We sell garden machines to private owners in Europe and want to add a robotic lawn mower with a charging dock, kept on the lawn by a boundary wire that the owner lays.
It works unattended from spring to autumn, near children, pets and garden furniture.

1. Volume: 20,000 sets a year, each a mower, a dock and a mains supply.
2. Lawn: up to 1,200 m², gone over at least every two days, with a cutting width of 18 cm.
3. Cutting height: 20 to 60 mm, set by hand without tools, in steps of 5 mm or less.
4. Slopes: up to 45%.
5. Running time: 2.5 hours on a charge. The mower returns to the dock and charges without help.
6. Power: 100 to 240 V mains through a CEE 7/17 plug. Nothing above 30 V DC and 60 W may reach the dock.
7. Boundary wire: 2.7 mm outside diameter. Both ends connect at the dock without tools.
8. Safety: to EN 50636-2-107. A push of 20 N against the body must be noticed. The blades must stand still within 2 seconds of a stop command or a lift. The owner must be able to disable the machine before reaching near the blades.
9. Weather: mower IP25, since owners hose it down; dock IPX1.
10. Size: mower at most 620 mm long, 460 mm wide and 280 mm high. Dock at most 600 by 850 mm on the ground.
11. Carrying: mower at most 9 kg, carried in one hand. The grip must bear 160 N.
12. Supply lead: a pull of 100 N must not reach the electrical connections.
13. Service: the owner changes blades with a screwdriver. A dealer changes the battery without opening the sealed electronics housing.

**Design reasoning**

**What the lawn and the slope demand**

1. *Speed and energy.* At 22 m/min and 0.18 m of cut, the mower covers 0.18 × 22 × 60 = 238 m²/h, so 1,200 m² takes 5 hours without overlap, or two charges. Running for 2.5 h on a 25.2 V, 5 Ah pack (126 Wh) allows a mean draw of 50 W. The pack has fourteen 18650 cells, seven in series and two in parallel.

2. *Wheel torque.* I plan for 8 kg. A 45% slope pulls 8 × 9.81 × 0.41 = 32 N, and rolling on grass adds about 7 N. On wheels of 100 mm radius that is 39 × 0.1 / 2 = 2.0 N m each. A 20 W brushless motor with a 100:1 planetary reducer gives 3.5 N m at 35 rpm, and 7 N m at its peak.

**Turning without tearing the turf**

3. *Two driven rear wheels and two front casters.* Four fixed wheels would have to scrub round: 0.6 × 78 N × 0.152 m = 7.1 N m, or 21 N a side at the 340 mm track. That adds 2.1 N m a side, more than the slope needs, and scars the lawn. The casters trail by 22.5 mm and swivel about 24 mm clear of the blade guard.

4. *Weight over the driven wheels.* Both gearmotors lie on the axle line with the battery between them. Each shaft runs in a 6801 bearing behind a lip seal. A sintered steel hub with a 22 mm hexagon turns the plastic wheel, so the shaft's small flat never bears on plastic.

**Cutting grass but giving way to a stone**

5. *Four small swinging blades on a disc.* A rigid steel bar, 180 × 30 × 2 mm, holds about 10 J at 2,850 rpm. One 2.5 g blade holds about 0.6 J and folds back on its pivot. The tips sweep 180 mm at 26.9 m/s. The 50 W motor gives 0.17 N m.

6. *One knob for the height.* The motor sits in a keyed cup that a threaded sleeve raises. A single-start thread of 7.5 mm pitch would need more than five turns for 40 mm. Six starts give a 45 mm lead, so 320° covers the range in ten positions, 4.4 mm apart. The lead angle is about 10°, close to the friction angle of acetal, so a sprung ball holds each position. A rubber bellows closes the gap between cup and chassis.

**Feeling a 20 N push on a slope**

7. *A floating cover, not motor current.* On the slope the wheels already push 39 N, so 20 N more would be lost in that variation. The cover stands on four posts with ball heads, each on a close-wound spring of 1.8 mm wire with 11 N of initial tension. A coil opens at 11 × 7.1 / 44 = 1.8 N at the ball, so four posts hold about 7 N. The cover, about 1.5 kg, pulls 6 N on the slope and stays centred. Springs of 2 mm wire with 14 N would hold 9 N and take 6 to 8 N more to lean far enough for the sensors, 15 to 17 N in all. The thinner wire, with 6.6 free coils instead of 5.9, bends at 0.9⁴ × 5.9 / 6.6 = 0.59 of their rate. It takes 3.5 to 4.7 N more, so I estimate that the cover trips at 11 to 12 N. Magnets in the post tails move over Hall sensors inside the sealed chassis.

8. *Lift.* Each post stands in a sprung plunger that rises 6 mm. Lifting the cover straight up and fully takes about 15 N of weight and 28 N of spring, 43 N against the mower's 78 N, so it rises before the wheels leave the ground. A further magnet in the shell proves that the cover is fitted.

**One push that stops and opens**

9. The red button's front edge latches the lid over the controls. Pressing it releases the lid, a spring throws the lid open, and a reed switch drops the motor relay. Nobody can reach the height knob without stopping the blades. A removable key has a second reed switch in series. Magnets work through the wall, so these switches need no holes.

**Finding two contacts in the rain**

10. *A tongue on the dock enters the nose.* Contacts in the dock plate would lie in clippings and water. The socket's mouth leaves 17 mm each side of the tongue's tip.

11. *Bronze leaves against brass.* A leaf 10 × 0.5 mm with a 42 mm leg has a rate of 3 × 110,000 × 0.104 / 42³ = 0.46 N/mm. Pressed down 5.5 mm it gives 2.5 N at about 260 MPa.

12. *Guidance.* Two wire loops under the plate share a middle run, which leads the mower up the centre line. Square studs carry the wheels 2 mm above the deck.

**Keeping a hose out**

13. A PP-GF30 lower chassis and a PC-ABS upper one close on a 4 mm silicone cord in a 3 mm groove, with 14 screws. O-rings seal the post wells and the knob stem. An ePTFE membrane lets the housing breathe.

**Making 20,000 a year**

- Injection moulding for housings, wheels, guard and dock: draft on walls, mostly 2.8 mm thick on the large housings, and a 3° lean where mould halves shut on each other.
- ASA for the visible upper covers and the dock tower and hood, which stand in the sun; PP for shell and dock plate. The screw seats for the ASA covers are slots, 1.2 mm longer than wide, because PP and ASA shrink differently.
- PA6-GF30 for posts, motor mounts, cup and disc.
- Stamping for blades and contacts; sintering for wheel hubs; turning for the aluminium disc hub, whose bore and seat are cut in one chucking.
- Bought: motors, pack, IP67 supply, bearings, seals, magnets, connectors and screws.

**Leads**

- The blade motor's lead has slack for the 40 mm of height travel.
- Battery and console leads have loops, so the pack can be drawn down and the upper chassis lifted.
- The sensor board's lead runs along the right wall, the charge leads along the left.
- A bar clamps the supply's lead to the dock plate, ahead of its terminals.

**Order of assembly**

1. Fit caster bearings, casters and drive units to the lower chassis.
2. Put in the motor cup and run the sleeve on. From below, add bellows, guard, hub, disc and blades.
3. Fit charge socket, boards and leads.
4. Build the upper chassis with keypad, console board and posts; lay the gasket and close the seam.
5. Add knob, key, button, lid, rear panel, battery, hatch and wheels.
6. Snap the finished cover onto the posts.
7. Build the dock from the plate up: clamp, tower with tongue and board, then hood.

For service, the hatch opens from below with four screws, and each blade hangs on one cross-slotted screw. That screw needs fresh thread lock. Spare blades therefore come with new screws already coated with it.

**Check against the brief**

- Volume: processes suit 20,000 a year; not costed.
- Lawn: 18 cm met. Coverage every two days is to be tested; charging takes at least 5 Ah / 2 A = 2.5 h.
- Height: met, 20 to 60 mm in 4.4 mm steps.
- Slope: torque met, 2.0 against 3.5 N m. Grip to be tested: with two thirds of the weight on the driven wheels, the tyres need friction of about 0.7, and more on the way down, when weight shifts to the casters. At the 0.6 assumed for scrubbing they would slip there, so their lugs are 6 mm deep instead of 4 mm. These may mark the turf and must be tried downhill too.
- Running time: to be tested. At its full 2.6 A the blade motor alone empties the pack in 1.9 h, so heavy wet grass will shorten a run. If the measured mean exceeds 50 W, the pack needs cells of more than 2.5 Ah. Return and docking without help are to be tested too.
- Power: mains side met, with a 100 to 240 V supply and a CEE 7/17 plug. The limits of 30 V and 60 W aren't shown: the supply's nominal 30 V × 2 A = 60 W sits on both and leaves nothing for tolerance. Its maker must guarantee them as maxima or set the output lower, which costs charging margin. At the end of charge, 29.2 V leaves only 0.8 V for diode, shunt and regulator, so the current may taper early.
- Boundary wire: missed. A 3 mm channel takes it, and two hand-screwed posts take its bare ends, but stripping these needs a tool; leading it up beside the tower with the hood on is to be tested. Terminals that pierce the insulation when closed by hand must replace the posts. I have yet to find or design a pair that fits the tower's shelf, closes on the 2.7 mm wire by finger force and keeps its contact outdoors.
- Safety: missed for a lift by the handle; the rest is to be tested. Blade stop is estimated at 1.4 s. The post springs' initial tension depends on the coiler and must be measured. Driving down a 45% slope, the cover's own 6 N works against a bump at the nose. A cover that trips at 15 to 17 N on the level would take 21 to 23 N there and miss the 20 N, so the springs are chosen for 12 N at most on the level (12 + 6 = 18 N). That sum leaves out the post bellows, which also resist the lean: their force must be worked out, and their walls thinned if it exceeds the remaining 2 N. The posts then hold only 1 N more than the cover's 6 N, and samples must show that it both trips in time and stays centred; tall grass may stop the mower more often. A lift by the handle bypasses the cover and is seen only by the tilt sensor. That sensor must ignore the 24° of the slope, so the grip needs a flap with a magnet and Hall sensor that stops the blades as a hand reaches in. The flap's hinge and return spring, and a place and lead for its sensor inside the sealed chassis, have yet to be worked out. A lift at the nose alone has less weight to hold the mower down, and needs a trial.
- Weather: IP25 and IPX1 to be tested. First the blade motor's shaft needs a lip seal, and the caster stems more than their bearings' own seals, against a hose from below.
- Size: met, mower about 561 × 413 × 252 mm, dock about 530 × 763 mm.
- Carrying: 8.0 kg planned, to be weighed; 160 N on the grip to be tested.
- Lead pull: to be tested.
- Service: blades met. Battery missed: the lead's hole in the well's roof is unsealed, so opening the hatch opens the electronics housing too. It needs a seal that still lets the lead's slack through. Unplugging is to be tested: the lead ends at the pack in a three-way plug like the one on the main board, which passes the 16 mm hole in the well's roof, and the pack must come down far enough on its lead to be unplugged there.

The model below has neither the piercing terminals, nor the flap in the grip, nor the extra seals for shaft, stems and battery lead, and I won't release it without them.

design.py (build123d, millimetres) builds the pieces and their assembly, and ends with product, the parts list, where each made piece names the folder of its shop programs. Its other words: bodies: what moves as one, the first standing still; joins: how the copies of a body hold; joints: a tree, each at 0 in the pose drawn; stops: copies that meet at the end of a range; loops: pins that close a linkage; couples: gears, screws, belts and cables; followers: pushed along until they touch; springs: their two ends; cables: drawn only; order: each copy with the way it comes from, and how far; show: about six seconds of the product at work; slings: cloth or cord fast to two bodies; bends: pressed aside as the other moves; yearly: how many are made in a year; spec: the ratings, loads, sizes and flows of such a product; drives: what moves each axis; tools: tool points with their payload; unit: two parts of one bought reducer or screw. Part 1 of 4:

FILE: design.py
"""Boundary-wire robotic lawn mower, 18 cm cut, standing on its charging dock.

x is the mower's left, y points to its rear. The mower's sizes count from the ground under the middle of its rear axle,
the dock's from the floor under the same point.
"""
import math
from functools import cache

from build123d import *
from build123d.topology import SkipClean


def tan(degrees):
    return math.tan(math.radians(degrees))


def polar(radius, degrees):
    return radius * math.cos(math.radians(degrees)), radius * math.sin(math.radians(degrees))


def pair(*points):
    """Each point and its twin on the other side."""
    return [(side * p[0], *p[1:]) for p in points for side in (1, -1)]


def whole(half):
    """An outline from the corners of its left half, given from front to rear."""
    return list(half) + [(-c[0], *c[1:]) for c in half[::-1] if c[0]]


def oblong(width, y0, y1, radius):
    return whole([(width / 2, y0, radius), (width / 2, y1, radius)])


# ---------------------------------------------------------------- sizes: floating cover
AXLE_Z, STAND = 100, 10  # the mower stands this high, on the studs of the dock
# Stations from the rear centre round the left side to the nose; each line is (x, y, z) at the same stations.
BUMPER_LINE = [(0, 123, 214), (66, 120, 214), (126, 108, 214), (161, 88, 214), (180, 56, 217), (189, 10, 220), (192, -36, 214), (195, -80, 191), (198, -110, 150), (201, -124, 108), (202, -135, 76),
               (190, -164, 72), (189, -210, 72), (188, -262, 72), (188, -288, 72), (188, -304, 72), (187, -333, 72), (182, -374, 72), (159, -407, 72), (108, -427, 72), (54, -433, 72), (0, -434, 72)]
LEDGE_LINE = [(0, 114, 226), (64, 111, 226), (122, 97, 226), (145, 82, 227), (152, 58, 229), (157, 10, 228), (162, -36, 222), (167, -90, 202), (170, -129, 163), (172, -142, 126), (174, -151, 107),
              (175, -170, 99), (176, -222, 98), (177, -270, 97), (178, -291, 97), (178, -305, 99), (178, -332, 102), (174, -368, 112), (153, -397, 125), (106, -413, 137), (51, -419, 142), (0, -420, 142)]
COVER_EDGE = [(0, 110, 236), (64, 106, 236), (120, 92, 237), (140, 80, 238), (146, 60, 239), (151, 10, 236), (156, -34, 231), (162, -85, 223), (167, -140, 212), (169, -185, 198), (171, -220, 181),
              (172, -248, 160), (174, -272, 134), (176, -288, 115), (177, -296, 108), (177, -306, 109), (175, -331, 114), (167, -365, 125), (143, -394, 138), (100, -409, 148), (50, -415, 152), (0, -416, 153)]
RING_EDGE = [(0, 80, 250), (48, 77, 250), (86, 67, 249), (104, 54, 248), (114, 36, 247), (120, 5, 246), (123, -34, 243), (126, -85, 239), (127, -135, 233), (127, -168, 229), (127, -192, 225),
             (126, -210, 222), (124, -227, 219), (121, -240, 217), (118, -249, 216), (114, -257, 215), (108, -266, 214), (98, -276, 213), (83, -285, 212), (62, -293, 211), (32, -298, 210), (0, -299, 210)]
ROOF_TOP, ROOF_TOP_Y, ROOF_R, ROOF_HALF, ROOF_BASE = 252, 45, 1450, 179, 85  # the roof's centre line is an arc; its sections are full ovals
ROOF_NOSE, ROOF_TAIL, ROOF_FULLNESS = (-300, -416, 25), (62, 110, 14), (2.4, 5.4, -110)  # roll-off from, to, by; fullness at the nose, and from this y on
RING_CENTRE_Y, RING_PITCH = -110, 0.1  # the ring falls toward the nose by this slope
RING_STEPS = [(0.91, 0.94, 1.5), (0.68, 0.835, -14), (0.665, 0.828, -22)]  # crest, opening, lip: share of its width, of its length, rise
SHELL_WALL, COVER_WALL, RING_WALL, SEAM = 2.8, 3.5, 3, 0.3
SKIRT_Z, NOSE_HEM_Z, TAIL_HEM_Z, ARCH_R, SKIRT_DRAFT = 38, 44, 192, 111, 4
NOSE_NOTCH = (150, 51)  # width, top
BAND_H, BAND_STEPS = 3, ((-390, 1.9), (-150, 1), (160, 0.2))  # the bumper band steps out under its line: ahead of this y, by so much
NOSE_STOP, SIDE_STOPS, SIDE_STOP_D = (88, 126), [(106, -245, 168), (122, 15, 190)], 14  # ribs (x, foot) and tubes (the chassis' side, y, foot) that end the cover's stroke
TAIL_STOP = (106, 192)  # tubes (x, foot) that meet the step of the deck when the mower backs into something
WINDOW_W, WINDOW_H, WINDOW_Z, WINDOW_Y, WINDOW_LEAN = 98, 43, 112, -426.15, 11.3
BARB_DEEP = 3.4  # behind the face of the nose
COVER_SCREWS = pair((104, 80, 230), (141, -60, 220), (143, -195, 200), (76, -386, 156))  # x, y, foot of the boss
RING_SCREWS = pair((28, 73, 235), (116, -20, 230), (121, -160, 216), (28, -293, 197))
SCREW_TRAVEL = 1.2  # the shell's seats and holes for both are slots, aimed at the middle of their pattern: the mouldings shrink unlike, and stay centred
SHUT_OFF = 3  # least lean of an edge along which the halves of a mould shut on each other
SKIRT_RIBS = (35, 36, 37, 38, 39, 42, 46, 48, 50, 52, 54, 56, 58, 59)  # places along the hem

# ---------------------------------------------------------------- sizes: chassis
WALL, DRAFT, FIT = 2.8, 1.5, 0.2
CORNER_R = WALL / 2  # inside, where walls meet; outside one wall more
BIG_PILOT, BIG_CLEAR, BIG_BOSS = 3.1, 4.3, 8.5  # for 3.9 thread-forming screws
SMALL_PILOT, SMALL_CLEAR, SMALL_BOSS = 2.3, 3.3, 6.4  # for 2.9 thread-forming screws
BELLY_Z, FLOOR_Z, RIM_Z, FLANGE_T, FLANGE_W = 45, 100, 138, 3, 7.2
CHASSIS_HALF, CHASSIS_FRONT, CHASSIS_REAR, BELLY_FRONT, BELLY_REAR = 122, -358, 88, -62, 72
CHASSIS = whole([(119, CHASSIS_FRONT, 26), (119, -287, 12), (106, -270, 12), (106, -92, 12), (CHASSIS_HALF, -74, 12), (CHASSIS_HALF, CHASSIS_REAR, 40)])
CORD_D, GROOVE_W, GROOVE_DEEP = 4, 5.2, 3  # body gasket, squeezed by a quarter
SEAM_SCREWS = pair((60, -368), (129, -315), (116, -235), (116, -130), (132, -48), (132, 42), (55, 98))
POCKET, POCKET_TOP, PACK_Z = oblong(82, -47, 53, 6), 130, 52  # battery well
HATCH, HATCH_SCREWS, HATCH_GASKET_T, HATCH_GAP = oblong(126, -57, 65, 14), pair((54, -44), (54, 52)), 3, 2  # closed-cell foam, squeezed by a third
CELL_D, CELL_L, CELL_PITCH, PACK_H, PAD_T = 18.3, 65, 19, 75, 4  # 18650 cells, seven in series and two in parallel
CELLS = [(i * CELL_PITCH, 3 + j * CELL_PITCH) for j in range(-2, 3) for i in ((-1.5, -0.5, 0.5, 1.5) if j > 0 else (-0.5, 0.5))]
BATTERY_LEAD, BATTERY_LEAD_HOLE = (29, -18), 16  # the hole passes the lead's plug
PACK_SOCKET = (27, -18, 38.5)  # counts from the pack's foot
BOARD_T, BOARD_HOLE = 1.6, 3.2
MAIN_BOARD, MAIN_BOARD_Z, MAIN_BOARD_SCREWS = oblong(164, -46, 72, 5), 156, pair((33, -36), (33, 44))
SENSOR_BOARD, SENSOR_BOARD_Z, SENSOR_BOARD_SCREWS = oblong(156, -347, -300, 4), 120, pair((26, -308), (44, -340))
PANEL, PANEL_Z, PANEL_FROM, PANEL_SCREWS = oblong(266, 30, 114, 34), (60, 190), 71.5, pair((64, 80), (82, 80))
PANEL_STEPS, GRIP_W, GRIP_Y = (104, 134, 164), 104, 97
SOCKET_Y, SOCKET_MOUTH, SOCKET_W, SOCKET_Z = -368, -401.5, 76, (98.5, 127)  # charge socket: back, mouth, width and height inside
FUNNEL_Y, FUNNEL_W, FUNNEL_Z, KEEL_Z, DOCKED_Y = -394.5, 88, (92.5, 131), 120.5, -377  # its funnel; its keel rides on a tongue that stands too high, and stops it
LUG_T, LUG_REACH, LUG_D, LUG_DEEP, LUG_HOLE = 0.8, 9.5, 3.6, 6, 4.2  # a ring lug's barrel is bent down, so far from its screw
CONTACT_X, CONTACT_W, CONTACT_T, CONTACT_Z, CONTACT_SCREW_Z = 18, 16, 1, 124, 116
CONTACT_WIRE_Z = CONTACT_SCREW_Z - LUG_REACH

# ---------------------------------------------------------------- sizes: drive, from the centre plane outward along the axle
WHEEL_R, TYRE_R, RIM_R, WHEEL_IN, WHEEL_OUT, LUGS = 100, 94, 91, 152.5, 187.5, 16
MOTOR_D, MOTOR_END, REDUCER_END, PAD_X, MOUNT_X, GEAR_RATIO = 42, 49, 89, 131.8, 133, 100
MOUNT_W, MOUNT_T, MOUNT_PITCH, REDUCER_PCD, PILOT_D, JOURNAL_D, SHAFT_D, SHAFT_FLAT = 56, 4, 44, 35, 25, 12, 10, 4
JOURNAL_R = (JOURNAL_D - 0.03) / 2  # 12 f7: it slides through its bearing and is bonded there, so that no press force goes through the gearbox
HUB_X, WEB_X, HUB_END, NUT_X, HUB_HEX, HUB_SPIGOT, WASHER_T = 150.5, 154, 166, 169, 22, 15, 2  # the nut clamps the hub alone, against the shaft's shoulder
CAP_DISH_R, CAP_RIBS = 72, 60
CAP_BEAD_X, CAP_BEAD = 183, 0.7  # the cap snaps into the rim by this bead
CASTER_X, CASTER_Y, TRAIL, CASTER_R, CASTER_W, CASTER_GROOVES = 97, -327, 22.5, 40, 40, 14
STEM_D, CASTER_BORE, STEM_Z, FORK_Z, FORK_X, THRUST_X, UPPER_BEARING_Z = 8, 8.3, (86, 131), (83, 97.6), (22.5, 33.5), 21, 121

# ---------------------------------------------------------------- sizes: cutting unit, upward from the blades
DISC_Y, CUT_LOW, CUT_HIGH, STEPS, SETTING = -165, 20, 60, 10, 4  # the knob stands on the fifth of its ten steps
CUT_Z = CUT_LOW + (CUT_HIGH - CUT_LOW) * SETTING / (STEPS - 1)
BLADE_L, BLADE_W, BLADE_T, BLADE_HOLE, BLADE_TAIL, BLADE_BEVEL, PIVOT_R = 35, 18, 0.6, 5.3, 7, 20, 61.7  # the tips sweep 180
DISC_R, DISC_Z, DISC_PCD = 70, (1, 3.9), 26
DISC_HUB = dict(spigot=12, flange=36, boss=20, bore=8, foot=1.4, flange_top=9.9, top=22, set_screw=14.5, boss_chamfer=0.5, spigot_chamfer=0.4)
GUARD_R, GUARD_Z, GUARD_SCREW_R = 100, (19, 21.5), 30.5
CUP_R, CUP_Z, CUP_FLOOR, BLADE_MOTOR_D, BLADE_MOTOR_L, BLADE_MOTOR_PCD = 39, (22.5, 126), 25.5, 50, 58, 36
CUP_GATE_R, CUP_GATE_D = 24, 3.6  # the vestige under the cup stands in a groove of the guard
BLADE_JOURNAL_D, END_WASHER_T = 10, 1.6  # an end screw draws the hub up against the shoulder of the motor's shaft
MOTOR_SEAL_DEEP = 1.15  # seat of a 22 x 1.5 O-ring round the motor's pilot
LEAD, STARTS, SEGMENTS, THREAD_R, THREAD_FROM, KEY_W, LEAD_SLOT = 45, 6, 3, 40.6, 68, 10, (11, 56, 112)  # the slot passes the motor's plug
COLLAR_TOP, SLEEVE_TOP, SLEEVE_R, SEGMENT_Z, SEGMENT_ARC, SLEEVE_STEM, SLEEVE_HEX = 128, 191, (41.4, 44), 140, 100, 14, 10  # in the chassis
STEP_ANGLE, KNOB_LOW = 360 * (CUT_HIGH - CUT_LOW) / LEAD / (STEPS - 1), 52
KNOB_ANGLE = KNOB_LOW - SETTING * STEP_ANGLE
KNOB_R, DETENT_R, DETENT_DEEP, BALL_D = 39, 28, 1.1, 5
BOOT_R, BOOT_T, BOOT_FOLDS, BOOT_CREST_R, BOOT_FLANGE_R, CLAMP_SCREW_R = (43, 52), 1, 8, (0.5, 1.5), 57, 62
BOOT_BEAD, BOOT_BEAD_R, BOOT_SCREWS = 0.5, (37.4, 55), 8  # a half-round bead seals each end of the bellows, under the cup and under the chassis; so many screws clamp each

# ---------------------------------------------------------------- sizes: console
WELL_Z, KEYPAD_Z, KEYPAD_Y = 196, 214, -100
NOSE_DECK_Z, TAIL_DECK_Z = 147, 183
VENT_AT, VENT_D, VENT_PATCH = (0, 62), 6, (14, 0.3)  # lets out warm air and the buzzer's sound, through a membrane
DECK = [(110, TAIL_DECK_Z), (43, TAIL_DECK_Z, 2), (37, 204, 8), (-264, 178, 10), (-285, NOSE_DECK_Z, 4), (-380, NOSE_DECK_Z)]
CONSOLE = whole([(0, -262, 88), (58, -243, 42), (64, -125, 500), (59, 28, 22)])
LID_REAR, LID_WALL, LID_SKIRT, LID_OPEN = -21, 2.4, ((-254, 208), (-21, 227)), 60
LID = whole([(0, -258.5, 88), (58, -240.5, 43), (64.5, -125, 500), (59, LID_REAR + 2)])
CROWN_TOP, CROWN_Y, CROWN_R, CROWN_CROSS_R = 243, -3, 1210, 500
HINGE, KNUCKLE_X, LID_EAR_X, PIN_D, LID_PIN_L = (-243, 203), [(7, 11.4), (16.5, 20.9)], [(11.7, 16.2), (21.2, 25.7)], 3, 50
LID_HEEL = (-12, -6)  # where the open lid stands on the floor of the well, counted from its hinge
TORSION = dict(wire=1.2, radius=4.5, turns=7.5, pitch=1.4, leg=20, free=-110)
BUTTON, BUTTON_EDGE_R = whole([(58, -20.2), (57, 26, 22)]), 6.5
BUTTON_PIVOT, BUTTON_PRESS, BUTTON_SPRING, BUTTON_FOOT_Y = (-36, 221), 10, (0, -4), -52  # it pivots under the lid, ahead of all its face
BUTTON_ARM_X, BUTTON_EAR_X, BUTTON_PIN_X = (46.8, 49.7), (50, 54.5), (45.5, 59.5)
KEYS = [(-21, -64, 10, 9), (-7, -64, 10, 9), (7, -64, 10, 9), (21, -64, 10, 9), (21, -80, 10, 9), (0, -47, 30, 10)]  # x, y, width, length
LAMPS, KEYPAD, KEYPAD_SQUEEZE = [(-21, -80), (-7, -80), (7, -80)], oblong(64, -91, -36, 4), (0.2, 0.8)  # its rim is squeezed by the board below and the console above
CONSOLE_BOARD, CONSOLE_BOARD_Z, CONSOLE_BOARD_SCREWS = oblong(98, -95, 18, 4), 201.9, pair((39, -89), (39, -28))
KEY_AT, KEY_D, KEY_FOOT, KEY_H, KEY_TURN = (43, -70), 12, 209, 19, 120
MAGNET_D, GLUE_GAP, LID_MAGNET, BUTTON_MAGNET = 5, 0.05, (-42, -58, 217), (28, 0, 222.5)
LID_MAGNET_D = 8  # as long as the others, but wider: it closes a reed switch through the console
RAIN_SCREWS, RAIN_BOSS, RAIN_SCREW_L = [(78, -34), (78, -48)], (-3.5, 1.5), 12  # a drop bridges their heads; the boss counts from the deck

# ---------------------------------------------------------------- sizes: cover supports, upward from the middle of the post's spring
SUPPORT_RISE = 3  # over their decks
SUPPORTS = pair((56, -312, NOSE_DECK_Z + SUPPORT_RISE), (70, 62, TAIL_DECK_Z + SUPPORT_RISE))
COVER_SENSORS = [(x - math.copysign(4, x), y + math.copysign(4, y)) for x, y, _ in SUPPORTS]  # off the magnets' axes: a bump raises some fields, a lift lowers all
COVER_MAGNET, COVER_MAGNET_D, COVER_MAGNET_L = (0, -321, NOSE_DECK_Z + 5), 12, 6  # hangs from the shell over a Hall sensor: the mower does not run without its cover
POST_L, POST_BALL, POST_FOOT, LIFT, LEAN, STROKE = 38, 10, -22, 6, 13, 9
POST_SPRING = dict(wire=1.8, outer=16, length=22, pitch=1.82, gripped=5, tension=11)  # wound coil on coil, with so many N of initial tension, which keeps the cover centred on a slope
POST_SPRING_END = POST_SPRING["length"] / 2
PLUNGER_D, PLUNGER_FOOT, PLUNGER_FLANGE_R, WELL_D, WELL_MOUTH, CAP_SEAT, CAP_EAR = 21, -23, 14.3, 30, (32.5, 2.4), -1.5, 23.5  # the mouth takes a 30 x 1.5 O-ring
PLUNGER_BEVEL = 1  # clears the fillet in the well's floor
POST_SOCKET_D, POST_SOCKET_Z = 15, (33.5, 45)
POST_BALL_ROOM = 0.3  # round the ball in the loose socket: the rubber closes in as it is pressed into the shell, and the ball must still turn
CAP_LIP = [(13, 6.4), (12.4, 7.3)]  # lies in the first fold of the bellows

# ---------------------------------------------------------------- sizes: dock
DECK_Z, PLATE_T, RAMP_STEPS, RAMP_RUN = 8, 3, 6, 11
PLATE = whole([(0, -556, 1000), (254, -503, 35), (266, 201, 62), (0, 243, 1200)])
PEG_HOLES = pair((211, -466), (230, -188), (230, 92)) + [(0, 150)]
STUD_PITCH, STUD_D, STUD_FIELD = (15.5, 18), (7, 4.4), (204, -440, 124)  # square studs, measured over their corners
HOOD_GATE, GATE_RELIEF = (30, -526.5), 0.8  # the vestige under the hood's foot stands in a pocket of the plate
PLATE_GATE = (33, -160)  # a boss where two ribs cross takes the sprue
HOOD = whole([(113, -530), (115, -448), (36, -296)])
HOOD_TOP, HOOD_MOUTH, HOOD_DRAFT = [(-528, DECK_Z), (-513, 241), (-457, 264), (-285, 241)], [(-452, DECK_Z), (-443, 178), (-285, 238)], 2.6
HOOD_SCREW, WIRE_NOTCH_X, WIRE_NOTCH_W = (-484, 25), 58, 5
WIRE_CHANNEL, WIRE_CLIPS, CHANNEL_W, RIM_SLOT_Y = [(102, -517), (180, -500), (262, -475)], [(134, -510), (216, -489)], 3, -528.6  # takes the boundary wire in under the hood
GRIP_D, GRIP_ENDS, GRIP_COLLAR = 10.5, (-531, -515), (-523.9, -521.3)  # the grommet of the supply's lead
CLAMP_Y, CLAMP_X, CLAMP_T, CLAMP_BITE = -506, 9, 3.5, 1.2  # the bar that clamps the lead on two ribs of the plate
GUIDE_D, GUIDE_Z, GUIDE_X, GUIDE_Y, GUIDE_HOLE = 1.6, 2.4, 140, (-440, 110), oblong(11, -469, -455, 3)  # two wire loops under the plate, which meet on its centre line
TOWER_HALF, SHELF_Z, TOWER_SCREWS = 98, 113, pair((104, -508), (104, -461))
TERMINALS = pair((78, -465))  # for the two ends of the boundary wire
TONGUE, TONGUE_TOP, TONGUE_SCREWS = whole([(32, -479, 3), (32, -430, 40), (27, -378, 8)]), 126, pair((8, -456), (8, -470))
LEAF_W, LEAF_T, LEAF_ROOT, LEAF_SCREW_Y, LEAF_RISE, LEAF_FALL = 10, 0.5, (-452, -435), -446, (42, 11.1), (13.5, 40)  # legs: length, angle
LEAF_STROKE = 5.5  # the free leaf's crest stands so far above the mower's contact, which presses it down as it docks
LEAF_FREE_Z = STAND + CONTACT_Z + LEAF_STROKE
LEAF_FREE = math.degrees(math.asin((LEAF_FREE_Z - TONGUE_TOP - LEAF_T / 2) / LEAF_RISE[0])) - LEAF_RISE[1]  # its knee is bent so many degrees further than it sits
LEAF_WIRE_Y, LEAF_SLOT = LEAF_SCREW_Y - LUG_REACH, (-394, -378)  # the leaf's tip dips into a slot of the tongue, and stays free there with the keel down on the tongue
DOCK_BOARD, DOCK_BOARD_Z, DOCK_BOARD_SCREWS, DOCK_LAMP, LIGHT_PIPE_D = oblong(130, -504, -454, 4), 92, pair((32, -474), (58, -460)), (-44, -462), 5
SUPPLY, SUPPLY_AT, SUPPLY_ANGLE, PLUG_AT, PLUG_ANGLE, LEAD_D = (130, 53, 35), (-9, -638), 19, (-88, -870), 14, 6.7
SUPPLY_LEAD = [(104, -641, 18), (113, -693, 25), (110, -756, 32), (77, -816, 32), (30, -826, 32), (-8, -822, 28), (-22, -842, 18), (4, -860, 11), (60, -850, 18), (108, -790, 18), (68, -733, 18), (-4, -715, 18),
               (-37, -761, 18), (-6, -824, 11), (62, -843, 11), (119, -792, 11), (87, -720, 11), (26, -702, 11), (-30, -739, 11), (-22, -804, 4), (50, -846, 4), (127, -808, 4), (135, -734, 4), (77, -682, 4),
               (-10, -690, 4), (-74, -733, 4), (-78, -800, 4), (-10, -836, 4), (91, -872, 4), (167, -844, 4), (193, -786, 4), (174, -709, 4), (120, -644, 4), (68, -590, 4), (20, -566, 4)]
MAINS_CORD = [(-102, -700, 14), (-85, -744, 11), (-32, -809, 25), (32, -853, 25), (94, -854, 18), (128, -819, 18), (120, -751, 11), (75, -693, 11), (7, -690, 11), (-50, -733, 18), (-26, -801, 32), (17, -855, 32),
              (-8, -895, 11), (-59, -925, 4), (-133, -922, 4), (-189, -884, 4), (-171, -836, 4), (-113, -813, 4), (-48, -814, 25), (-2, -822, 40), (4, -843, 30)]

# ---------------------------------------------------------------- helpers
UP = (Align.CENTER, Align.CENTER, Align.MIN)
CUT, KEEP = Mode.SUBTRACT, Mode.INTERSECT
FRONT = Plane(origin=(0, 0, 0), x_dir=(1, 0, 0), z_dir=(0, -1, 0))  # sketches in (x, z); heights count forward


def inset(corners, by):
    """The corners (x, y, radius) of an anticlockwise outline, moved inward."""
    out = []
    for before, here, after in zip(corners[-1:] + corners[:-1], corners, corners[1:] + corners[:1]):
        a, b = (Vector(*here[:2]) - Vector(*before[:2])).normalized(), (Vector(*after[:2]) - Vector(*here[:2])).normalized()
        spot = Vector(*here[:2]) + Vector(-a.Y - b.Y, a.X + b.X) * (by / (1 + a.dot(b)))
        radius = here[2] if len(here) > 2 else 0
        out.append((spot.X, spot.Y, radius and max(radius - math.copysign(1, a.cross(b).Z) * by, 0.4)))
    return out


def outline(corners, plane=Plane.XY):
    """A closed wire through corners (x, y) or (x, y, radius)."""
    ends, edges = [], []
    for before, here, after in zip(corners[-1:] + corners[:-1], corners, corners[1:] + corners[:1]):
        at, radius = Vector(*here[:2]), here[2] if len(here) > 2 else 0
        a, b = (Vector(*before[:2]) - at).normalized(), (Vector(*after[:2]) - at).normalized()
        half = math.acos(max(a.dot(b), -1)) / 2
        run = radius / math.tan(half)
        ends.append((at + a * run, radius and at + (a + b).normalized() * (radius / math.sin(half) - radius), at + b * run))
    for (start, crown, end), following in zip(ends, ends[1:] + ends[:1]):
        if isinstance(crown, Vector):
            edges.append(Edge.make_three_point_arc(start, crown, end))
        edges.append(Edge.make_line(end, following[0]))
    return plane.from_local_coords(Wire(edges))


def block(corners, z0, z1, draft=0.0, plane=Plane.XY):
    """An outline drawn at z0 and extruded to z1, narrowing by the draft."""
    if not draft:
        return Solid.extrude(Face(outline(corners, plane.offset(z0))), plane.z_dir * (z1 - z0))
    return Solid.make_loft([outline(corners, plane.offset(z0)), outline(inset(corners, abs(z1 - z0) * tan(draft)), plane.offset(z1))], ruled=True)


def peg(d, z0, z1, draft=0.0, at=(0, 0), plane=Plane.XY):
    """A round of diameter d at z1 that widens toward z0 by the draft."""
    foot = Plane(plane.from_local_coords((*at[:2], z0)), x_dir=plane.x_dir, z_dir=plane.z_dir * math.copysign(1, z1 - z0))
    high = abs(z1 - z0)
    return Solid.make_cone(d / 2 + high * tan(draft), d / 2, high, foot) if draft else Solid.make_cylinder(d / 2, high, foot)


def pegs(places, *sizes, **named):
    return [peg(*sizes, at=at, **named) for at in places]


def pilots(places, d, mouth, floor, plane=Plane.XY):
    """Cored holes for thread-forming screws; they have their size at half their depth."""
    return pegs(places, d - abs(floor - mouth) * tan(0.6), mouth, floor, 0.6, plane=plane)


def turned(corners):
    """A half section of corners (radius, z), revolved about z."""
    return Solid.revolve(Face(outline(corners, Plane.XZ)), 360, Axis.Z)


def across(corners, half_width, x=0):
    """A side view of corners (y, z), extruded across the mower."""
    return block(corners, x - half_width, x + half_width, plane=Plane.YZ)


def web(start, end, thick, z0, z1, draft=0.6):
    """A rib between two points, standing on z0."""
    a, b = Vector(*tuple(start)[:2]), Vector(*tuple(end)[:2])
    side = Vector(a.Y - b.Y, b.X - a.X).normalized() * (thick / 2)
    return block([(p.X, p.Y) for p in (a - side, b - side, b + side, a + side)], z0, z1, draft)


def hexagon(flats):
    return [polar(flats / math.sqrt(3), 60 * k) for k in range(6)]


def sector(corners, start, arc):
    """A half section of corners (radius, z), revolved through an arc."""
    return Solid.revolve(Face(outline(corners, Plane.XZ)), arc, Axis.Z).rotate(Axis.Z, start)


def circle_of(radius, count, start=0.0, centre=(0, 0)):
    return [(centre[0] + x, centre[1] + y) for x, y in (polar(radius, start + 360 * k / count) for k in range(count))]


def around(shape, count, start=0.0):
    return [shape.rotate(Axis.Z, start + 360 * k / count) for k in range(count)]


def both(shape):
    return [shape, shape.mirror(Plane.YZ)]


def creases(shape, edges=None):
    """The edges of a shape, or those among the given ones, at which its faces meet at an angle."""
    normals = {}
    for face in shape.faces():
        for edge in face.edges():
            if edges is None or edge in edges:
                normals.setdefault(edge, []).append(face.normal_at(edge @ 0.5))
    return ShapeList(edge for edge, ways in normals.items() if ways[0].get_angle(ways[-1]) > 20)


def rounded(shape, radius, open_side):
    """A room or its skin with all corners rounded, except round the side that looks this way."""
    mouth = shape.faces().sort_by(Axis((0, 0, 0), open_side))[-1].edges()
    return shape.fillet(radius, [edge for edge in creases(shape) if edge not in mouth])


def rooted(boss, wall, radius):
    """A boss on a piece of wall, with a fillet where they meet."""
    joined = wall + boss
    return joined.fillet(radius, new_edges(wall, boss, combined=joined))


def faired(stations, steps=3):
    """Points of a fair line through the stations, from the centre plane round the left side and back to it."""
    knots = [Vector(*s) for s in stations]
    ring = [Vector(-knots[1].X, knots[1].Y, knots[1].Z), *knots, Vector(-knots[-2].X, knots[-2].Y, knots[-2].Z)]
    ways = []
    for a, b, c in zip(ring, ring[1:], ring[2:]):
        back, on = (b - a).length, (c - b).length
        ways.append(((b - a) * (on / back) ** 0.5 / back + (c - b) * (back / on) ** 0.5 / on).normalized() * (2 * back * on / (back + on)))
    return [a * ((1 + 2 * t) * (1 - t) ** 2) + p * (t * (1 - t) ** 2) + b * (t * t * (3 - 2 * t)) + q * (t * t * (t - 1))
            for a, b, p, q in zip(knots, knots[1:], ways, ways[1:]) for t in (k / steps for k in range(steps))] + knots[-1:]


def headings(rail):
    """The direction of a rail at each of its points."""
    return [Vector(1, 0, 0), *((c - a).normalized() for a, c in zip(rail, rail[2:])), Vector(-1, 0, 0)]


def arched(start, control, end, count):
    """Rails that sweep from one rail to another, drawn toward a third."""
    return [[a * (1 - t) ** 2 + k * (2 * t * (1 - t)) + b * t * t for a, k, b in zip(start, control, end)] for t in (n / (count - 1) for n in range(count))]


def sunk(bands, depth):
    """The bands of a skin moved inward by a depth, mitred where they meet."""
    def normals(band, k):
        low, high = band[max(k - 1, 0)], band[min(k + 1, len(band) - 1)]
        return [way.cross(b - a).normalized() for a, b, way in zip(low, high, headings(band[k]))]
    ways = [[normals(band, k) for k in range(len(band))] for band in bands]
    for lower, upper in zip(ways, ways[1:]):
        lower[-1] = upper[0] = [(m + n) / (1 + m.dot(n)) for m, n in zip(lower[-1], upper[0])]
    return [[[p + n * depth for p, n in zip(rail, rail_ways)] for rail, rail_ways in zip(band, band_ways)] for band, band_ways in zip(bands, ways)]


def blended(bands, run):
    """Straight bands that end short of each crease, with a curved band in its place."""
    def toward(rail, other):
        return [a + (b - a).normalized() * run for a, b in zip(rail, other)]
    out = [bands[0]]
    for crease, far in bands[1:]:
        start, end = toward(crease, out[-1][0]), toward(crease, far)
        out[-1:] = [[out[-1][0], start], arched(start, crease, end, 3), [end, far]]
    return out


def lofted(bands):
    """Both sides' faces of a skin: each band is lofted through its rails."""
    def spline(rail):
        ends = [Vector(rail[1].X, 0, 0), Vector(-rail[-2].X, 0, 0)]
        return Edge.make_spline(rail, ends, parameters=list(range(len(rail))), scale=False)
    faces = [face for band in bands for face in Shell.make_loft([Wire([spline(rail)]) for rail in band]).faces()]
    return faces + [face.mirror(Plane.YZ) for face in faces]


def skin(outer, inner):
    """The solid between two skins."""
    return Solid(Shell(lofted([*outer, *inner, [outer[0][0], inner[0][0]], [outer[-1][-1], inner[-1][-1]]]))).fix()


def behind(shapes, bands, inside):
    """What lies of these shapes on the inner side of a skin, or on its outer side."""
    sheet, middle = Shell(lofted(bands)), Vector(0, RING_CENTRE_Y, -400)
    return [sorted(shape.split(sheet, Keep.ALL), key=lambda part: (part.center() - middle).length)[0 if inside else -1] for shape in shapes]


# ---------------------------------------------------------------- floating cover
def on_roof(rail):
    """A rail laid on the roof, from the middle of each of its sections."""
    def roll_off(y, start, end, by, power):
        return by * max((y - start) / (end - start), 0) ** power
    laid = []
    for p in rail:
        crown = ROOF_TOP - (p.Y - ROOF_TOP_Y) ** 2 / (2 * ROOF_R) - roll_off(p.Y, *ROOF_NOSE, 3) - roll_off(p.Y, *ROOF_TAIL, 2)
        t = min(max((p.Y - ROOF_NOSE[1]) / (ROOF_FULLNESS[2] - ROOF_NOSE[1]), 0), 1)
        n = ROOF_FULLNESS[0] + (ROOF_FULLNESS[1] - ROOF_FULLNESS[0]) * t * t * (3 - 2 * t)
        k = (abs(p.X / ROOF_HALF) ** n + ((p.Z - ROOF_BASE) / (crown - ROOF_BASE)) ** n) ** (-1 / n)
        laid.append(Vector(p.X * k, p.Y, ROOF_BASE + (p.Z - ROOF_BASE) * k))
    return laid


@cache
def roof_bands():
    """The yellow cover's face, between its outer edge and the ring."""
    edge, ring = faired(COVER_EDGE), faired(RING_EDGE)
    return [[on_roof(rail) for rail in arched(edge, [(a + b) / 2 for a, b in zip(edge, ring)], ring, 11)]]


def ring_rail(wide, long, rise):
    return [Vector(p.X * wide, RING_CENTRE_Y + (p.Y - RING_CENTRE_Y) * long, p.Z + rise - RING_PITCH * (p.Y - RING_CENTRE_Y) * (1 - long)) for p in roof_bands()[0][-1]]


@cache
def ring_bands():
    """The dark ring's face: a flat rim, a dished slope and a short lip."""
    crest, opening, lip = (ring_rail(*step) for step in RING_STEPS)
    return [[ring_rail(0.994, 0.996, 0), crest], [crest, opening], [opening, lip]]


@cache
def shell_bands():
    """The grey shell's face: bumper band and its step, ledge and wheel arch, flank, and the seat of cover and ring."""
    bumper, ledge = faired(BUMPER_LINE), faired(LEDGE_LINE)
    outward = [Vector(-way.Y, way.X).normalized() for way in headings(bumper)]
    hem = [p + n * ((p.Z - SKIRT_Z + 4) * tan(SKIRT_DRAFT)) - Vector(0, 0, p.Z - SKIRT_Z + 4) for p, n in zip(bumper, outward)]
    band = [p + n * next(step for y, step in BAND_STEPS if p.Y < y) - Vector(0, 0, BAND_H) for p, n in zip(bumper, outward)]
    flank = [Vector(-way.Y, way.X).normalized() for way in headings(faired(COVER_EDGE))]
    shoulder = [b + (c - b) * 0.7 + n * ((0.03 + 0.42 * abs(n.X)) * (b - c).dot(n)) for b, c, n in zip(bumper, ledge, flank)]
    roof, (rim, slope, _) = roof_bands()[0], ring_bands()
    seat = sunk([roof, [roof[-1], rim[1]], [slope[0], [a + (b - a) * 0.55 for a, b in zip(*slope)]]], COVER_WALL + SEAM)
    return [[hem, band], [band, bumper], arched(bumper, shoulder, ledge, 5), [ledge, seat[0][0]], *seat]


def hem_line(rise=0):
    """The shell's lower edge from the side, with the wheel arch."""
    front, top = -ARCH_R + 3, AXLE_Z + ARCH_R + 4
    foot = front - (top - SKIRT_Z) * tan(SHUT_OFF)
    return [(-470, NOSE_HEM_Z + rise), (-392, NOSE_HEM_Z + rise), (-382, SKIRT_Z + rise), (foot - rise, SKIRT_Z + rise, 4), (front - rise, top + rise, ARCH_R - 4),
            (40, AXLE_Z + ARCH_R - 2 + rise, 60), (84, TAIL_HEM_Z + rise, 40), (160, TAIL_HEM_Z + rise)]


def window(grow=0.0):
    return oblong(WINDOW_W + 2 * grow, WINDOW_Z - WINDOW_H / 2 - grow, WINDOW_Z + WINDOW_H / 2 + grow, 13 + grow)


def nose_notch():
    width, top = NOSE_NOTCH
    return block(whole([(width / 2 + 20, top - 20), (width / 2, top, 6)]), 405, 470, plane=FRONT)


def skirt_ribs():
    hem = shell_bands()[0][0]
    inward = [Vector(way.Y, -way.X).normalized() for way in headings(hem)]
    return [web(hem[k] + inward[k] * 9.5, hem[k] - inward[k] * 4, 1.2, 56, 135, -0.5) for k in SKIRT_RIBS]


def cover_stops():
    """They meet the chassis before a post reaches the end of its lean."""
    x, foot = NOSE_STOP
    centres = [(side - WALL - 0.3 - (z - RIM_Z + 3) * tan(DRAFT) + STROKE + SIDE_STOP_D / 2, y, z) for side, y, z in SIDE_STOPS]
    (tail_x, tail_foot), (y0, z0, _), (y1, z1, _) = TAIL_STOP, *DECK[1:3]
    centres.append((tail_x, y0 + (y1 - y0) * (tail_foot - z0) / (z1 - z0) + STROKE + SIDE_STOP_D / 2, tail_foot))
    tubes = [peg(SIDE_STOP_D, 270, z, 0.6, at) - peg(SIDE_STOP_D - 4.8, z, 270, 0.6, at) for *at, z in centres]
    return [web((x, CHASSIS_FRONT - FLANGE_W - STROKE), (x, -445), 1.7, foot, 205, -0.55), *tubes]


def magnet_tube():
    """The cover's magnet is pressed into its lower end, past a bead and up to a shoulder"""
    r, high = COVER_MAGNET_D / 2, COVER_MAGNET_L
    bead = [(r + 0.02, 0), (r - 0.22, -0.2), (r - 0.21, -0.6), (r + 0.6, -1.6)]
    return Pos(*COVER_MAGNET) * turned([*bead, (r + 1.6, -1.6), (r + 2.2, 60), (r - 1.2, 60), (r - 0.7, high), (r - 0.04, high)])


def screw_slots(screws):
    """A seat for each boss and a hole for its screw, both drawn out toward the middle of the pattern."""
    def slot(wide):
        return oblong(wide, -(wide + SCREW_TRAVEL) / 2, (wide + SCREW_TRAVEL) / 2, wide / 2 - 0.1)
    middle = (screws[0][1] + screws[-1][1]) / 2
    seat = block(slot(SMALL_BOSS + 0.8), 0, 30, -1) + block(slot(SMALL_CLEAR), -3, 0)
    return [Pos(x, y, z) * Rot(0, 0, math.degrees(math.atan2(-x, y - middle))) * seat for x, y, z in screws]


@cache
def make_shell():
    screws = [s for s in COVER_SCREWS + RING_SCREWS if s[0] > 0]
    posts = [s for s in SUPPORTS if s[0] > 0]
    with BuildPart() as shell:
        add(skin(shell_bands(), sunk(shell_bands(), SHELL_WALL)))
        add(across([*hem_line(), (160, 0), (-470, 0)], 250), mode=CUT)
        cups = [peg(12, z + 40, z - 2.5, 1, (x, y)) for x, y, z in screws]
        (low, high), seat = POST_SOCKET_Z, POST_SOCKET_D / 2
        bead = [(seat, low + 0.2), (seat - 0.24, low - 0.1), (seat - 0.23, low - 0.6), (seat + 0.6, low - 1.6)]  # keeps the rubber socket in
        tube = turned([*bead, (seat + 2.2, low - 1.6), (seat + 2.7, 80), (seat - 1.5, 80), (seat - 1.1, high), (seat - 0.11, high)])
        sockets = [Pos(*at) * tube for at in posts]
        add([twin for boss in behind(cups + sockets + skirt_ribs() + cover_stops(), sunk(shell_bands(), SHELL_WALL / 2), True) for twin in both(boss)])
        add(behind([magnet_tube()], sunk(shell_bands(), SHELL_WALL / 2), True))
        holes = [nose_notch(), block(window(), 405, 470, plane=FRONT)]
        add([*holes, *screw_slots(COVER_SCREWS), *screw_slots(RING_SCREWS)], mode=CUT)
    return shell.part


def overlay(bands, wall, screws):
    """A skin with screw bosses under it; its creases are rounded on the underside."""
    with BuildPart() as cover:
        add(skin(bands, blended(sunk(bands, wall), wall / 3)))
        boss = Rot(0, 0, 90) * (peg(SMALL_BOSS, 30, 0, 0.6) - peg(SMALL_PILOT - 0.5, 0, 30, 0.55))
        bosses = [Pos(*at) * boss for at in screws if at[0] > 0]
        add([twin for trimmed in behind(bosses, sunk(bands, wall / 2), True) for twin in both(trimmed)])
    return cover.part


@cache
def make_top_cover():
    return overlay(roof_bands(), COVER_WALL, COVER_SCREWS)


@cache
def make_ring():
    return overlay(ring_bands(), RING_WALL, RING_SCREWS)


def window_face(forward=0.0):
    """The leaning face of the nose, round the window."""
    return Plane((0, WINDOW_Y, WINDOW_Z), x_dir=(1, 0, 0), z_dir=(0, -1, tan(WINDOW_LEAN))).offset(forward)


def make_window_surround():
    with BuildPart() as surround:
        add(block(window(3.2), 440, 412, -0.6, FRONT))
        split(bisect_by=window_face(), keep=Keep.TOP)
        add(block(window(-FIT), 434, 411, 0.6, FRONT))
        split(bisect_by=window_face(1.8), keep=Keep.BOTTOM)
        edge = WINDOW_W / 2
        barb = block([(edge - 1, -BARB_DEEP - 6), (edge + 0.5, -BARB_DEEP - 0.7), (edge + 0.5, -BARB_DEEP), (edge - 1, -BARB_DEEP)], -5, 5, plane=Plane.XZ)
        add(both(window_face().location * barb))
        add(block(window(-1.9), 440, 410, 0.8, FRONT), mode=CUT)
    return surround.part


def make_post_socket():
    low, high = POST_SOCKET_Z
    with BuildPart() as socket:
        with BuildSketch(Plane.XZ):
            Polygon((5.8, low), (POST_SOCKET_D / 2 + 0.15, low), (POST_SOCKET_D / 2 + 0.15, high - 1), (POST_SOCKET_D / 2 - 0.3, high), (0, high), (0, POST_L), (4.5, POST_L), (4.5, low + 2), align=None)
            with Locations((0, POST_L)):
                Circle(POST_BALL / 2 + POST_BALL_ROOM, mode=CUT)
        revolve(axis=Axis.Z)
    return socket.part


def make_post():
    stub, top = POST_SPRING["outer"] / 2 - POST_SPRING["wire"] + 0.05, POST_SPRING_END
    foot = top - POST_SPRING["gripped"]
    with BuildPart() as post:
        with BuildSketch(Plane.XZ):
            Polygon((0, POST_FOOT), (3.6, POST_FOOT), (3.6, POST_FOOT + 6), (3.2, POST_FOOT + 7), (3.2, foot - 4), (stub - 0.6, foot - 0.6), (stub, foot), (stub, top), (POST_SPRING["outer"] / 2, top),
                    (POST_SPRING["outer"] / 2, top + 1.6), (4.4, top + 2.4), (3.6, 22.3), (4.8, 22.3), (4.8, 23.5), (3.4, 23.5), (3.4, 27.5), (4.8, 27.5), (4.8, 28.7), (3.2, 28.7), (3.2, POST_L), (0, POST_L), align=None)
            with Locations((0, POST_L)):
                Circle(POST_BALL / 2)
            split(bisect_by=Plane.YZ)
        revolve(axis=Axis.Z)
        add(post_cores(), mode=CUT)
    return post.part


def post_cores():
    """The magnet's seat, and the coring from either end that keeps stub and ball from sinking."""
    seat, floor = MAGNET_D / 2 + GLUE_GAP, POST_FOOT + MAGNET_D
    return [turned([(0, POST_FOOT - 5), (seat, POST_FOOT - 5), (seat, floor), (2, floor), (1.7, 15), (0, 15)]), peg(3, POST_L + POST_BALL, 17, 0.55)]


def make_post_spring():
    wire, outer, length, pitch = (POST_SPRING[size] for size in ("wire", "outer", "length", "pitch"))
    with BuildPart() as spring:
        with BuildLine() as winding:
            Helix(pitch, length - wire, (outer - wire) / 2, center=(0, 0, wire / 2))
        with BuildSketch(Plane(winding.line @ 0, z_dir=winding.line % 0)):
            Circle(wire / 2)
        sweep(is_frenet=True)
    return spring.part


def make_plunger():
    r, seat, floor = PLUNGER_D / 2, POST_SPRING["outer"] / 2 - 0.05, -POST_SPRING_END
    mouth = floor + POST_SPRING["gripped"]
    with BuildPart() as plunger:
        with BuildSketch(Plane.XZ):
            Polygon((9.2, PLUNGER_FOOT), (PLUNGER_FLANGE_R - PLUNGER_BEVEL, PLUNGER_FOOT), (PLUNGER_FLANGE_R, PLUNGER_FOOT + PLUNGER_BEVEL), (PLUNGER_FLANGE_R, PLUNGER_FOOT + 2.5), (r, PLUNGER_FOOT + 2.5), (r - 0.25, 1.5), (r - 0.6, 2), (9, 2), (seat + 0.4, mouth + 0.6),
                    (seat, mouth), (seat, floor), (6.7, floor), (6.9, floor - 1.2), (9, PLUNGER_FOOT + 4), align=None)
        revolve(axis=Axis.Z)
    return plunger.part


def make_support_cap():
    bore, stop, spigot = PLUNGER_D / 2 + 0.15, PLUNGER_FOOT + 2.5 + LIFT, WELL_D / 2 + 0.1
    with BuildPart() as cap:
        with BuildSketch(Plane.XY.offset(CAP_SEAT)):
            Circle(WELL_D / 2 + 3)
            SlotCenterToCenter(2 * CAP_EAR, 9)
        extrude(amount=2.5)
        add(turned([(0, stop), (12.1, stop), (12.25, CAP_SEAT), (12.4, 1.5), (12.3, 5.4), *CAP_LIP, (0, CAP_LIP[-1][1])]))
        add(turned([(spigot - 1, CAP_SEAT - 2.2), (spigot - 0.3, CAP_SEAT - 2.2), (spigot, CAP_SEAT - 1.9), (spigot, CAP_SEAT), (spigot - 1.05, CAP_SEAT)]))  # carries the O-ring
        add(peg(2 * bore - 0.05, stop, CAP_LIP[-1][1], 0.7), mode=CUT)
        with Locations(*pair((CAP_EAR, 0))):
            Hole(SMALL_CLEAR / 2)
    return cap.part


POST_BOOT_LINE = [(12.25, 1), (12.2, 5.7, 1), (16.1, 8.3, 0.4), (12, 10.9, 0.8), (16.1, 13.5, 0.4), (10.8, 16.3, 0.8), (13.4, 18.9, 0.4), (6.4, 21.1), (5.4, 23.6), (3.3, 23.6), (3.3, 27.4)]


def make_post_boot():
    outside = [(6.4, 27.4), (6.8, 24.1), (7.6, 21.9), (16.2, 19.3, 1.1), (13, 16.3, 0.4), (18.3, 13.5, 1.1), (13.9, 10.9, 0.4), (18.3, 8.3, 1.1), (14, 5.5), (14, 1)]
    with BuildPart() as boot:
        add(turned([*POST_BOOT_LINE, *outside]))
    return boot.part


def coil(outer, wire, length):
    with BuildPart() as spring:
        Cylinder(outer / 2, length, align=UP)
        Hole(outer / 2 - wire)
    return spring.part


SPRINGS = {"plunger": dict(wire=1.4, outer=27.8, active_coils=3, free_length=24.5, fitted_length=CAP_SEAT - PLUNGER_FOOT - 2.5),
           "detent": dict(wire=0.6, outer=4.8, active_coils=11, free_length=17.5, fitted_length=13.85),
           "button": dict(wire=0.8, outer=9, active_coils=9, free_length=32, fitted_length=24)}


def make_plunger_spring():
    return coil(*(SPRINGS["plunger"][size] for size in ("outer", "wire", "fitted_length")))


def make_detent_spring():
    return coil(*(SPRINGS["detent"][size] for size in ("outer", "wire", "fitted_length")))


def make_button_spring():
    return coil(*(SPRINGS["button"][size] for size in ("outer", "wire", "fitted_length")))


# ---------------------------------------------------------------- chassis
AXLE = Plane((0, 0, AXLE_Z), x_dir=(0, 1, 0), z_dir=(1, 0, 0))  # heights count from the centre plane to the left
MOUNT_SCREWS = circle_of(MOUNT_PITCH / math.sqrt(2), 4, 45)

CLAMP_SCREWS = circle_of(CLAMP_SCREW_R, BOOT_SCREWS, 180 / BOOT_SCREWS, (0, DISC_Y))
CASTERS = pair((CASTER_X, CASTER_Y))


def tub(wall):
    """The lower chassis: a shallow tray over the cutter and casters, and a deep belly between the wheels."""
    lean = (FLOOR_Z - BELLY_Z) * tan(DRAFT)
    side = [(-380, FLOOR_Z), (BELLY_FRONT, FLOOR_Z, 3), (BELLY_FRONT + lean, BELLY_Z, 6), (BELLY_REAR - lean, BELLY_Z, 6), (BELLY_REAR, FLOOR_Z, 2), (110, FLOOR_Z), (110, 160), (-380, 160)]
    return rounded(block(inset(CHASSIS, wall), RIM_Z, BELLY_Z - 1, DRAFT) & across(inset(side, wall), 150), CORNER_R + WALL - wall, (0, 0, 1))


def footed(d, z0, z1, draft, at=(0, 0), tip_r=0):
    """A peg that stands on a face at z0, with a fillet round its root."""
    way, root = math.copysign(1, z1 - z0), d / 2 + abs(z1 - z0) * tan(draft)
    return Pos(*at) * turned([(0, z0 - way), (root + 1.1 * CORNER_R, z0 - way), (root + 1.1 * CORNER_R, z0), (root, z0, CORNER_R), (d / 2, z1, tip_r), (0, z1)])


def collar():
    """Guides the motor cup on five keys, and carries the height sleeve."""
    with BuildPart() as guide:
        add(footed(2 * SLEEVE_R[1], FLOOR_Z + WALL, COLLAR_TOP, 0.6))
        add([web(polar(THREAD_R + 1.4, turn), polar(THREAD_R + 6, turn), KEY_W - 5, COLLAR_TOP + 1, FLOOR_Z + 11, 1) for turn in (0, 180, 270)], mode=CUT)  # cores out the keys
    return Pos(0, DISC_Y) * guide.part


def collar_bore():
    keys = [web((-50, 0), (50, 0), KEY_W - 0.5, FLOOR_Z - 2, COLLAR_TOP + 2, 0.5), web((0, -50), (0, 0), KEY_W, FLOOR_Z - 2, COLLAR_TOP + 2, 0.5),
            *both(web((7.5, 0), (7.5, 50), 4, FLOOR_Z - 2, COLLAR_TOP + 2, 0.5))]
    with BuildPart() as bore:
        add(peg(2 * THREAD_R + 1.6, COLLAR_TOP + 1, FLOOR_Z - 1, 0.5))
        add(keys, mode=CUT)
        add(peg(2 * CUP_R + 0.4, COLLAR_TOP + 1, FLOOR_Z - 1, 0.5))
        add(web((0, 38), (0, 50), 9, COLLAR_TOP + 1, FLOOR_Z + 9, 1))  # the blade motor's lead leaves here
    return Pos(0, DISC_Y) * bore.part


def motor_pad():
    """Seat of a motor mount on the left wall."""
    root = CHASSIS_HALF - 2.4
    wall = tub(0) & across(oblong(60, AXLE_Z - 30, AXLE_Z + 30, 1), 20, CHASSIS_HALF + 15)
    with BuildPart() as pad:
        add([rooted(boss, wall, CORNER_R) for boss in (peg(MOTOR_D + 8, root, PAD_X, 1, plane=AXLE), *pegs(MOUNT_SCREWS, BIG_BOSS, root, PAD_X, 1, plane=AXLE))])
        add([AXLE.location * web((x * 0.74, y * 0.74), (x, y), 3, root, PAD_X) for x, y in MOUNT_SCREWS])
    return pad.part


def motor_way():
    return peg(MOTOR_D + 1.6, 170, CHASSIS_HALF - 8, 0.6, plane=AXLE)


def charge_wire_ways():
    return pegs(pair((CONTACT_X, CONTACT_WIRE_Z)), 3.5, 440, -CHASSIS_FRONT - 8, plane=FRONT)


@cache
def make_lower_chassis():
    under = RIM_Z - 2 * FLANGE_T
    with BuildPart() as chassis:
        add(tub(0))
        add(block(inset(CHASSIS, -FLANGE_W), RIM_Z, under, DRAFT))
        fillet(chassis.faces().filter_by(Plane.XY).filter_by_position(Axis.Z, under - 0.1, under + 0.1)[0].inner_wires()[0].edges(), CORNER_R)
        add(pegs(SEAM_SCREWS, BIG_BOSS, RIM_Z, RIM_Z - 16.5, 1.5))
        add([web((x, y), (x - math.copysign(11.5, x), y) if abs(x) > 100 else (x, y - math.copysign(11.5, y)), 2.2, under + 1, RIM_Z - 15) for x, y in SEAM_SCREWS])
        add(both(motor_pad()))
        add(pegs(pair((CONTACT_X, CONTACT_SCREW_Z)), BIG_BOSS, -CHASSIS_FRONT - 2, -SOCKET_Y, 1, plane=FRONT))
        add(tub(WALL), mode=CUT)
        add(block(inset(CHASSIS, -GROOVE_W), RIM_Z - GROOVE_DEEP, RIM_Z + 1) - block(CHASSIS, RIM_Z - GROOVE_DEEP, RIM_Z + 1), mode=CUT)
        # battery well, with the main board on top and ribs to the side walls
        add(rounded(block(inset(POCKET, -WALL), BELLY_Z + 1, POCKET_TOP + WALL, 0.8), CORNER_R + WALL, (0, 0, -1)))
        fillet(chassis.edges(Select.NEW), CORNER_R)
        add(pegs(HATCH_SCREWS, BIG_BOSS, BELLY_Z + 1, BELLY_Z + 13, 1))
        add([twin for y in (-34, 38) for twin in both(web((41.5, y), (CHASSIS_HALF - 3.6, y), 2.2, BELLY_Z + 1, BELLY_Z + 22))])
        add(pegs(MAIN_BOARD_SCREWS, SMALL_BOSS, POCKET_TOP + 1, MAIN_BOARD_Z, 0.6))
        add([web((x - 9 * math.copysign(1, x), y), (x, y), 1.9, POCKET_TOP + 1, MAIN_BOARD_Z - 6, 0.5) for x, y in MAIN_BOARD_SCREWS])
        # tray: collar, caster towers, bosses and ribs
        add(collar())
        add([footed(27.4, FLOOR_Z + WALL, UPPER_BEARING_Z + 7, 0.8, at) for at in CASTERS])
        add(pegs(CLAMP_SCREWS + PANEL_SCREWS, BIG_BOSS, FLOOR_Z + 1, FLOOR_Z + 13.5, 1))
        add([web((x, y + 2), (x, CHASSIS_REAR - 2.2), 5, FLOOR_Z + 1, FLOOR_Z + 13) for x, y in PANEL_SCREWS])
        add(pegs(SENSOR_BOARD_SCREWS, SMALL_BOSS, FLOOR_Z + 1, SENSOR_BOARD_Z, 1))
        add([twin for start, end in (((SLEEVE_R[1] - 1, DISC_Y), (103.6, DISC_Y)), ((0, -255), (103.6, -255)), ((CASTER_X, CASTER_Y + 13), (CASTER_X, -255))) for twin in both(web(start, end, 2, FLOOR_Z + 1, FLOOR_Z + 11))])
        add([rounded(block(POCKET, BELLY_Z - 1, POCKET_TOP, 0.8), CORNER_R, (0, 0, -1)), peg(BATTERY_LEAD_HOLE, POCKET_TOP - 1, POCKET_TOP + 4, at=BATTERY_LEAD), *pegs(MAIN_BOARD_SCREWS, 3, POCKET_TOP - 1, MAIN_BOARD_Z - 13, 0.8), collar_bore()], mode=CUT)
        seat = [(0, FLOOR_Z - 1), (11.6, FLOOR_Z - 1), (10.96, FLOOR_Z + 0.4), (10.96, FLOOR_Z + 7), (9.8, FLOOR_Z + 7), (9.6, (FLOOR_Z + 7 + UPPER_BEARING_Z) / 2), (9.8, UPPER_BEARING_Z),
                (10.96, UPPER_BEARING_Z), (10.96, UPPER_BEARING_Z + 6.6), (11.6, UPPER_BEARING_Z + 8), (0, UPPER_BEARING_Z + 8)]  # two 608 bearings
        add([Pos(x, y) * turned(seat) for x, y in CASTERS], mode=CUT)
        add([*both(motor_way()), *charge_wire_ways()], mode=CUT)
        add([*pilots(SEAM_SCREWS, BIG_PILOT, RIM_Z, RIM_Z - 14.5), *pilots(HATCH_SCREWS, BIG_PILOT, BELLY_Z, BELLY_Z + 10.6), *pilots(CLAMP_SCREWS + PANEL_SCREWS, BIG_PILOT, FLOOR_Z, FLOOR_Z + 11.2),
             *pilots(MAIN_BOARD_SCREWS, SMALL_PILOT, MAIN_BOARD_Z, MAIN_BOARD_Z - 11), *pilots(SENSOR_BOARD_SCREWS, SMALL_PILOT, SENSOR_BOARD_Z, FLOOR_Z + 4),
             *[twin for pilot in pilots(MOUNT_SCREWS, BIG_PILOT, PAD_X, PAD_X - 10, plane=AXLE) for twin in both(pilot)],
             *pilots(pair((CONTACT_X, CONTACT_SCREW_Z)), BIG_PILOT, -SOCKET_Y, -SOCKET_Y - 10.4, plane=FRONT)], mode=CUT)
    return chassis.part


def make_body_gasket():
    path = outline(inset(CHASSIS, -GROOVE_W / 2), Plane.XY.offset(RIM_Z - GROOVE_DEEP / 2))
    with BuildPart() as gasket:
        with BuildSketch(Plane(path @ 0, z_dir=path % 0)):
            Circle(CORD_D / 2)
        sweep(path=path)
    return gasket.part


def skirt_z(y):
    """Height of the lid's lower edge."""
    (y0, z0), (y1, z1) = LID_SKIRT
    return z0 + (z1 - z0) * (y - y0) / (y1 - y0)


def deck_z(y):
    """Height of the sloping deck beside the console."""
    (y0, z0, _), (y1, z1, _) = DECK[2:4]
    return z0 + (z1 - z0) * (y - y0) / (y1 - y0)


def dome(wall):
    plan = block(inset(CHASSIS, WALL + 0.3 + wall), RIM_Z - 3, 215, DRAFT)
    return rounded(plan & across(inset([(-380, 120), (110, 120), *DECK], wall), 150), CORNER_R + WALL - wall, (0, 0, -1))


def pin_way(at, d, side):
    """A hinge pin's hole, from one side to the centre plane."""
    return peg(d, 0, side * 170, at=at, plane=Plane.YZ)


def ear(at, radius, floor, xs):
    """A round-topped lug for a hinge pin, on the left."""
    y, z = at
    lug = across([(y - radius - 0.3, floor - 1), (y + radius + 0.3, floor - 1), (y + radius, z + radius, radius - 0.3), (y - radius, z + radius, radius - 0.3)], 100)
    return lug & web((xs[0], y), (xs[1], y), 20, floor - 1, z + radius + 1, 0.5)


def key_outline(key, grow=0.0):
    x, y, wide, long = key
    return [(x + cx, cy, r) for cx, cy, r in oblong(wide + 2 * grow, y - long / 2 - grow, y + long / 2 + grow, 2 + grow)]
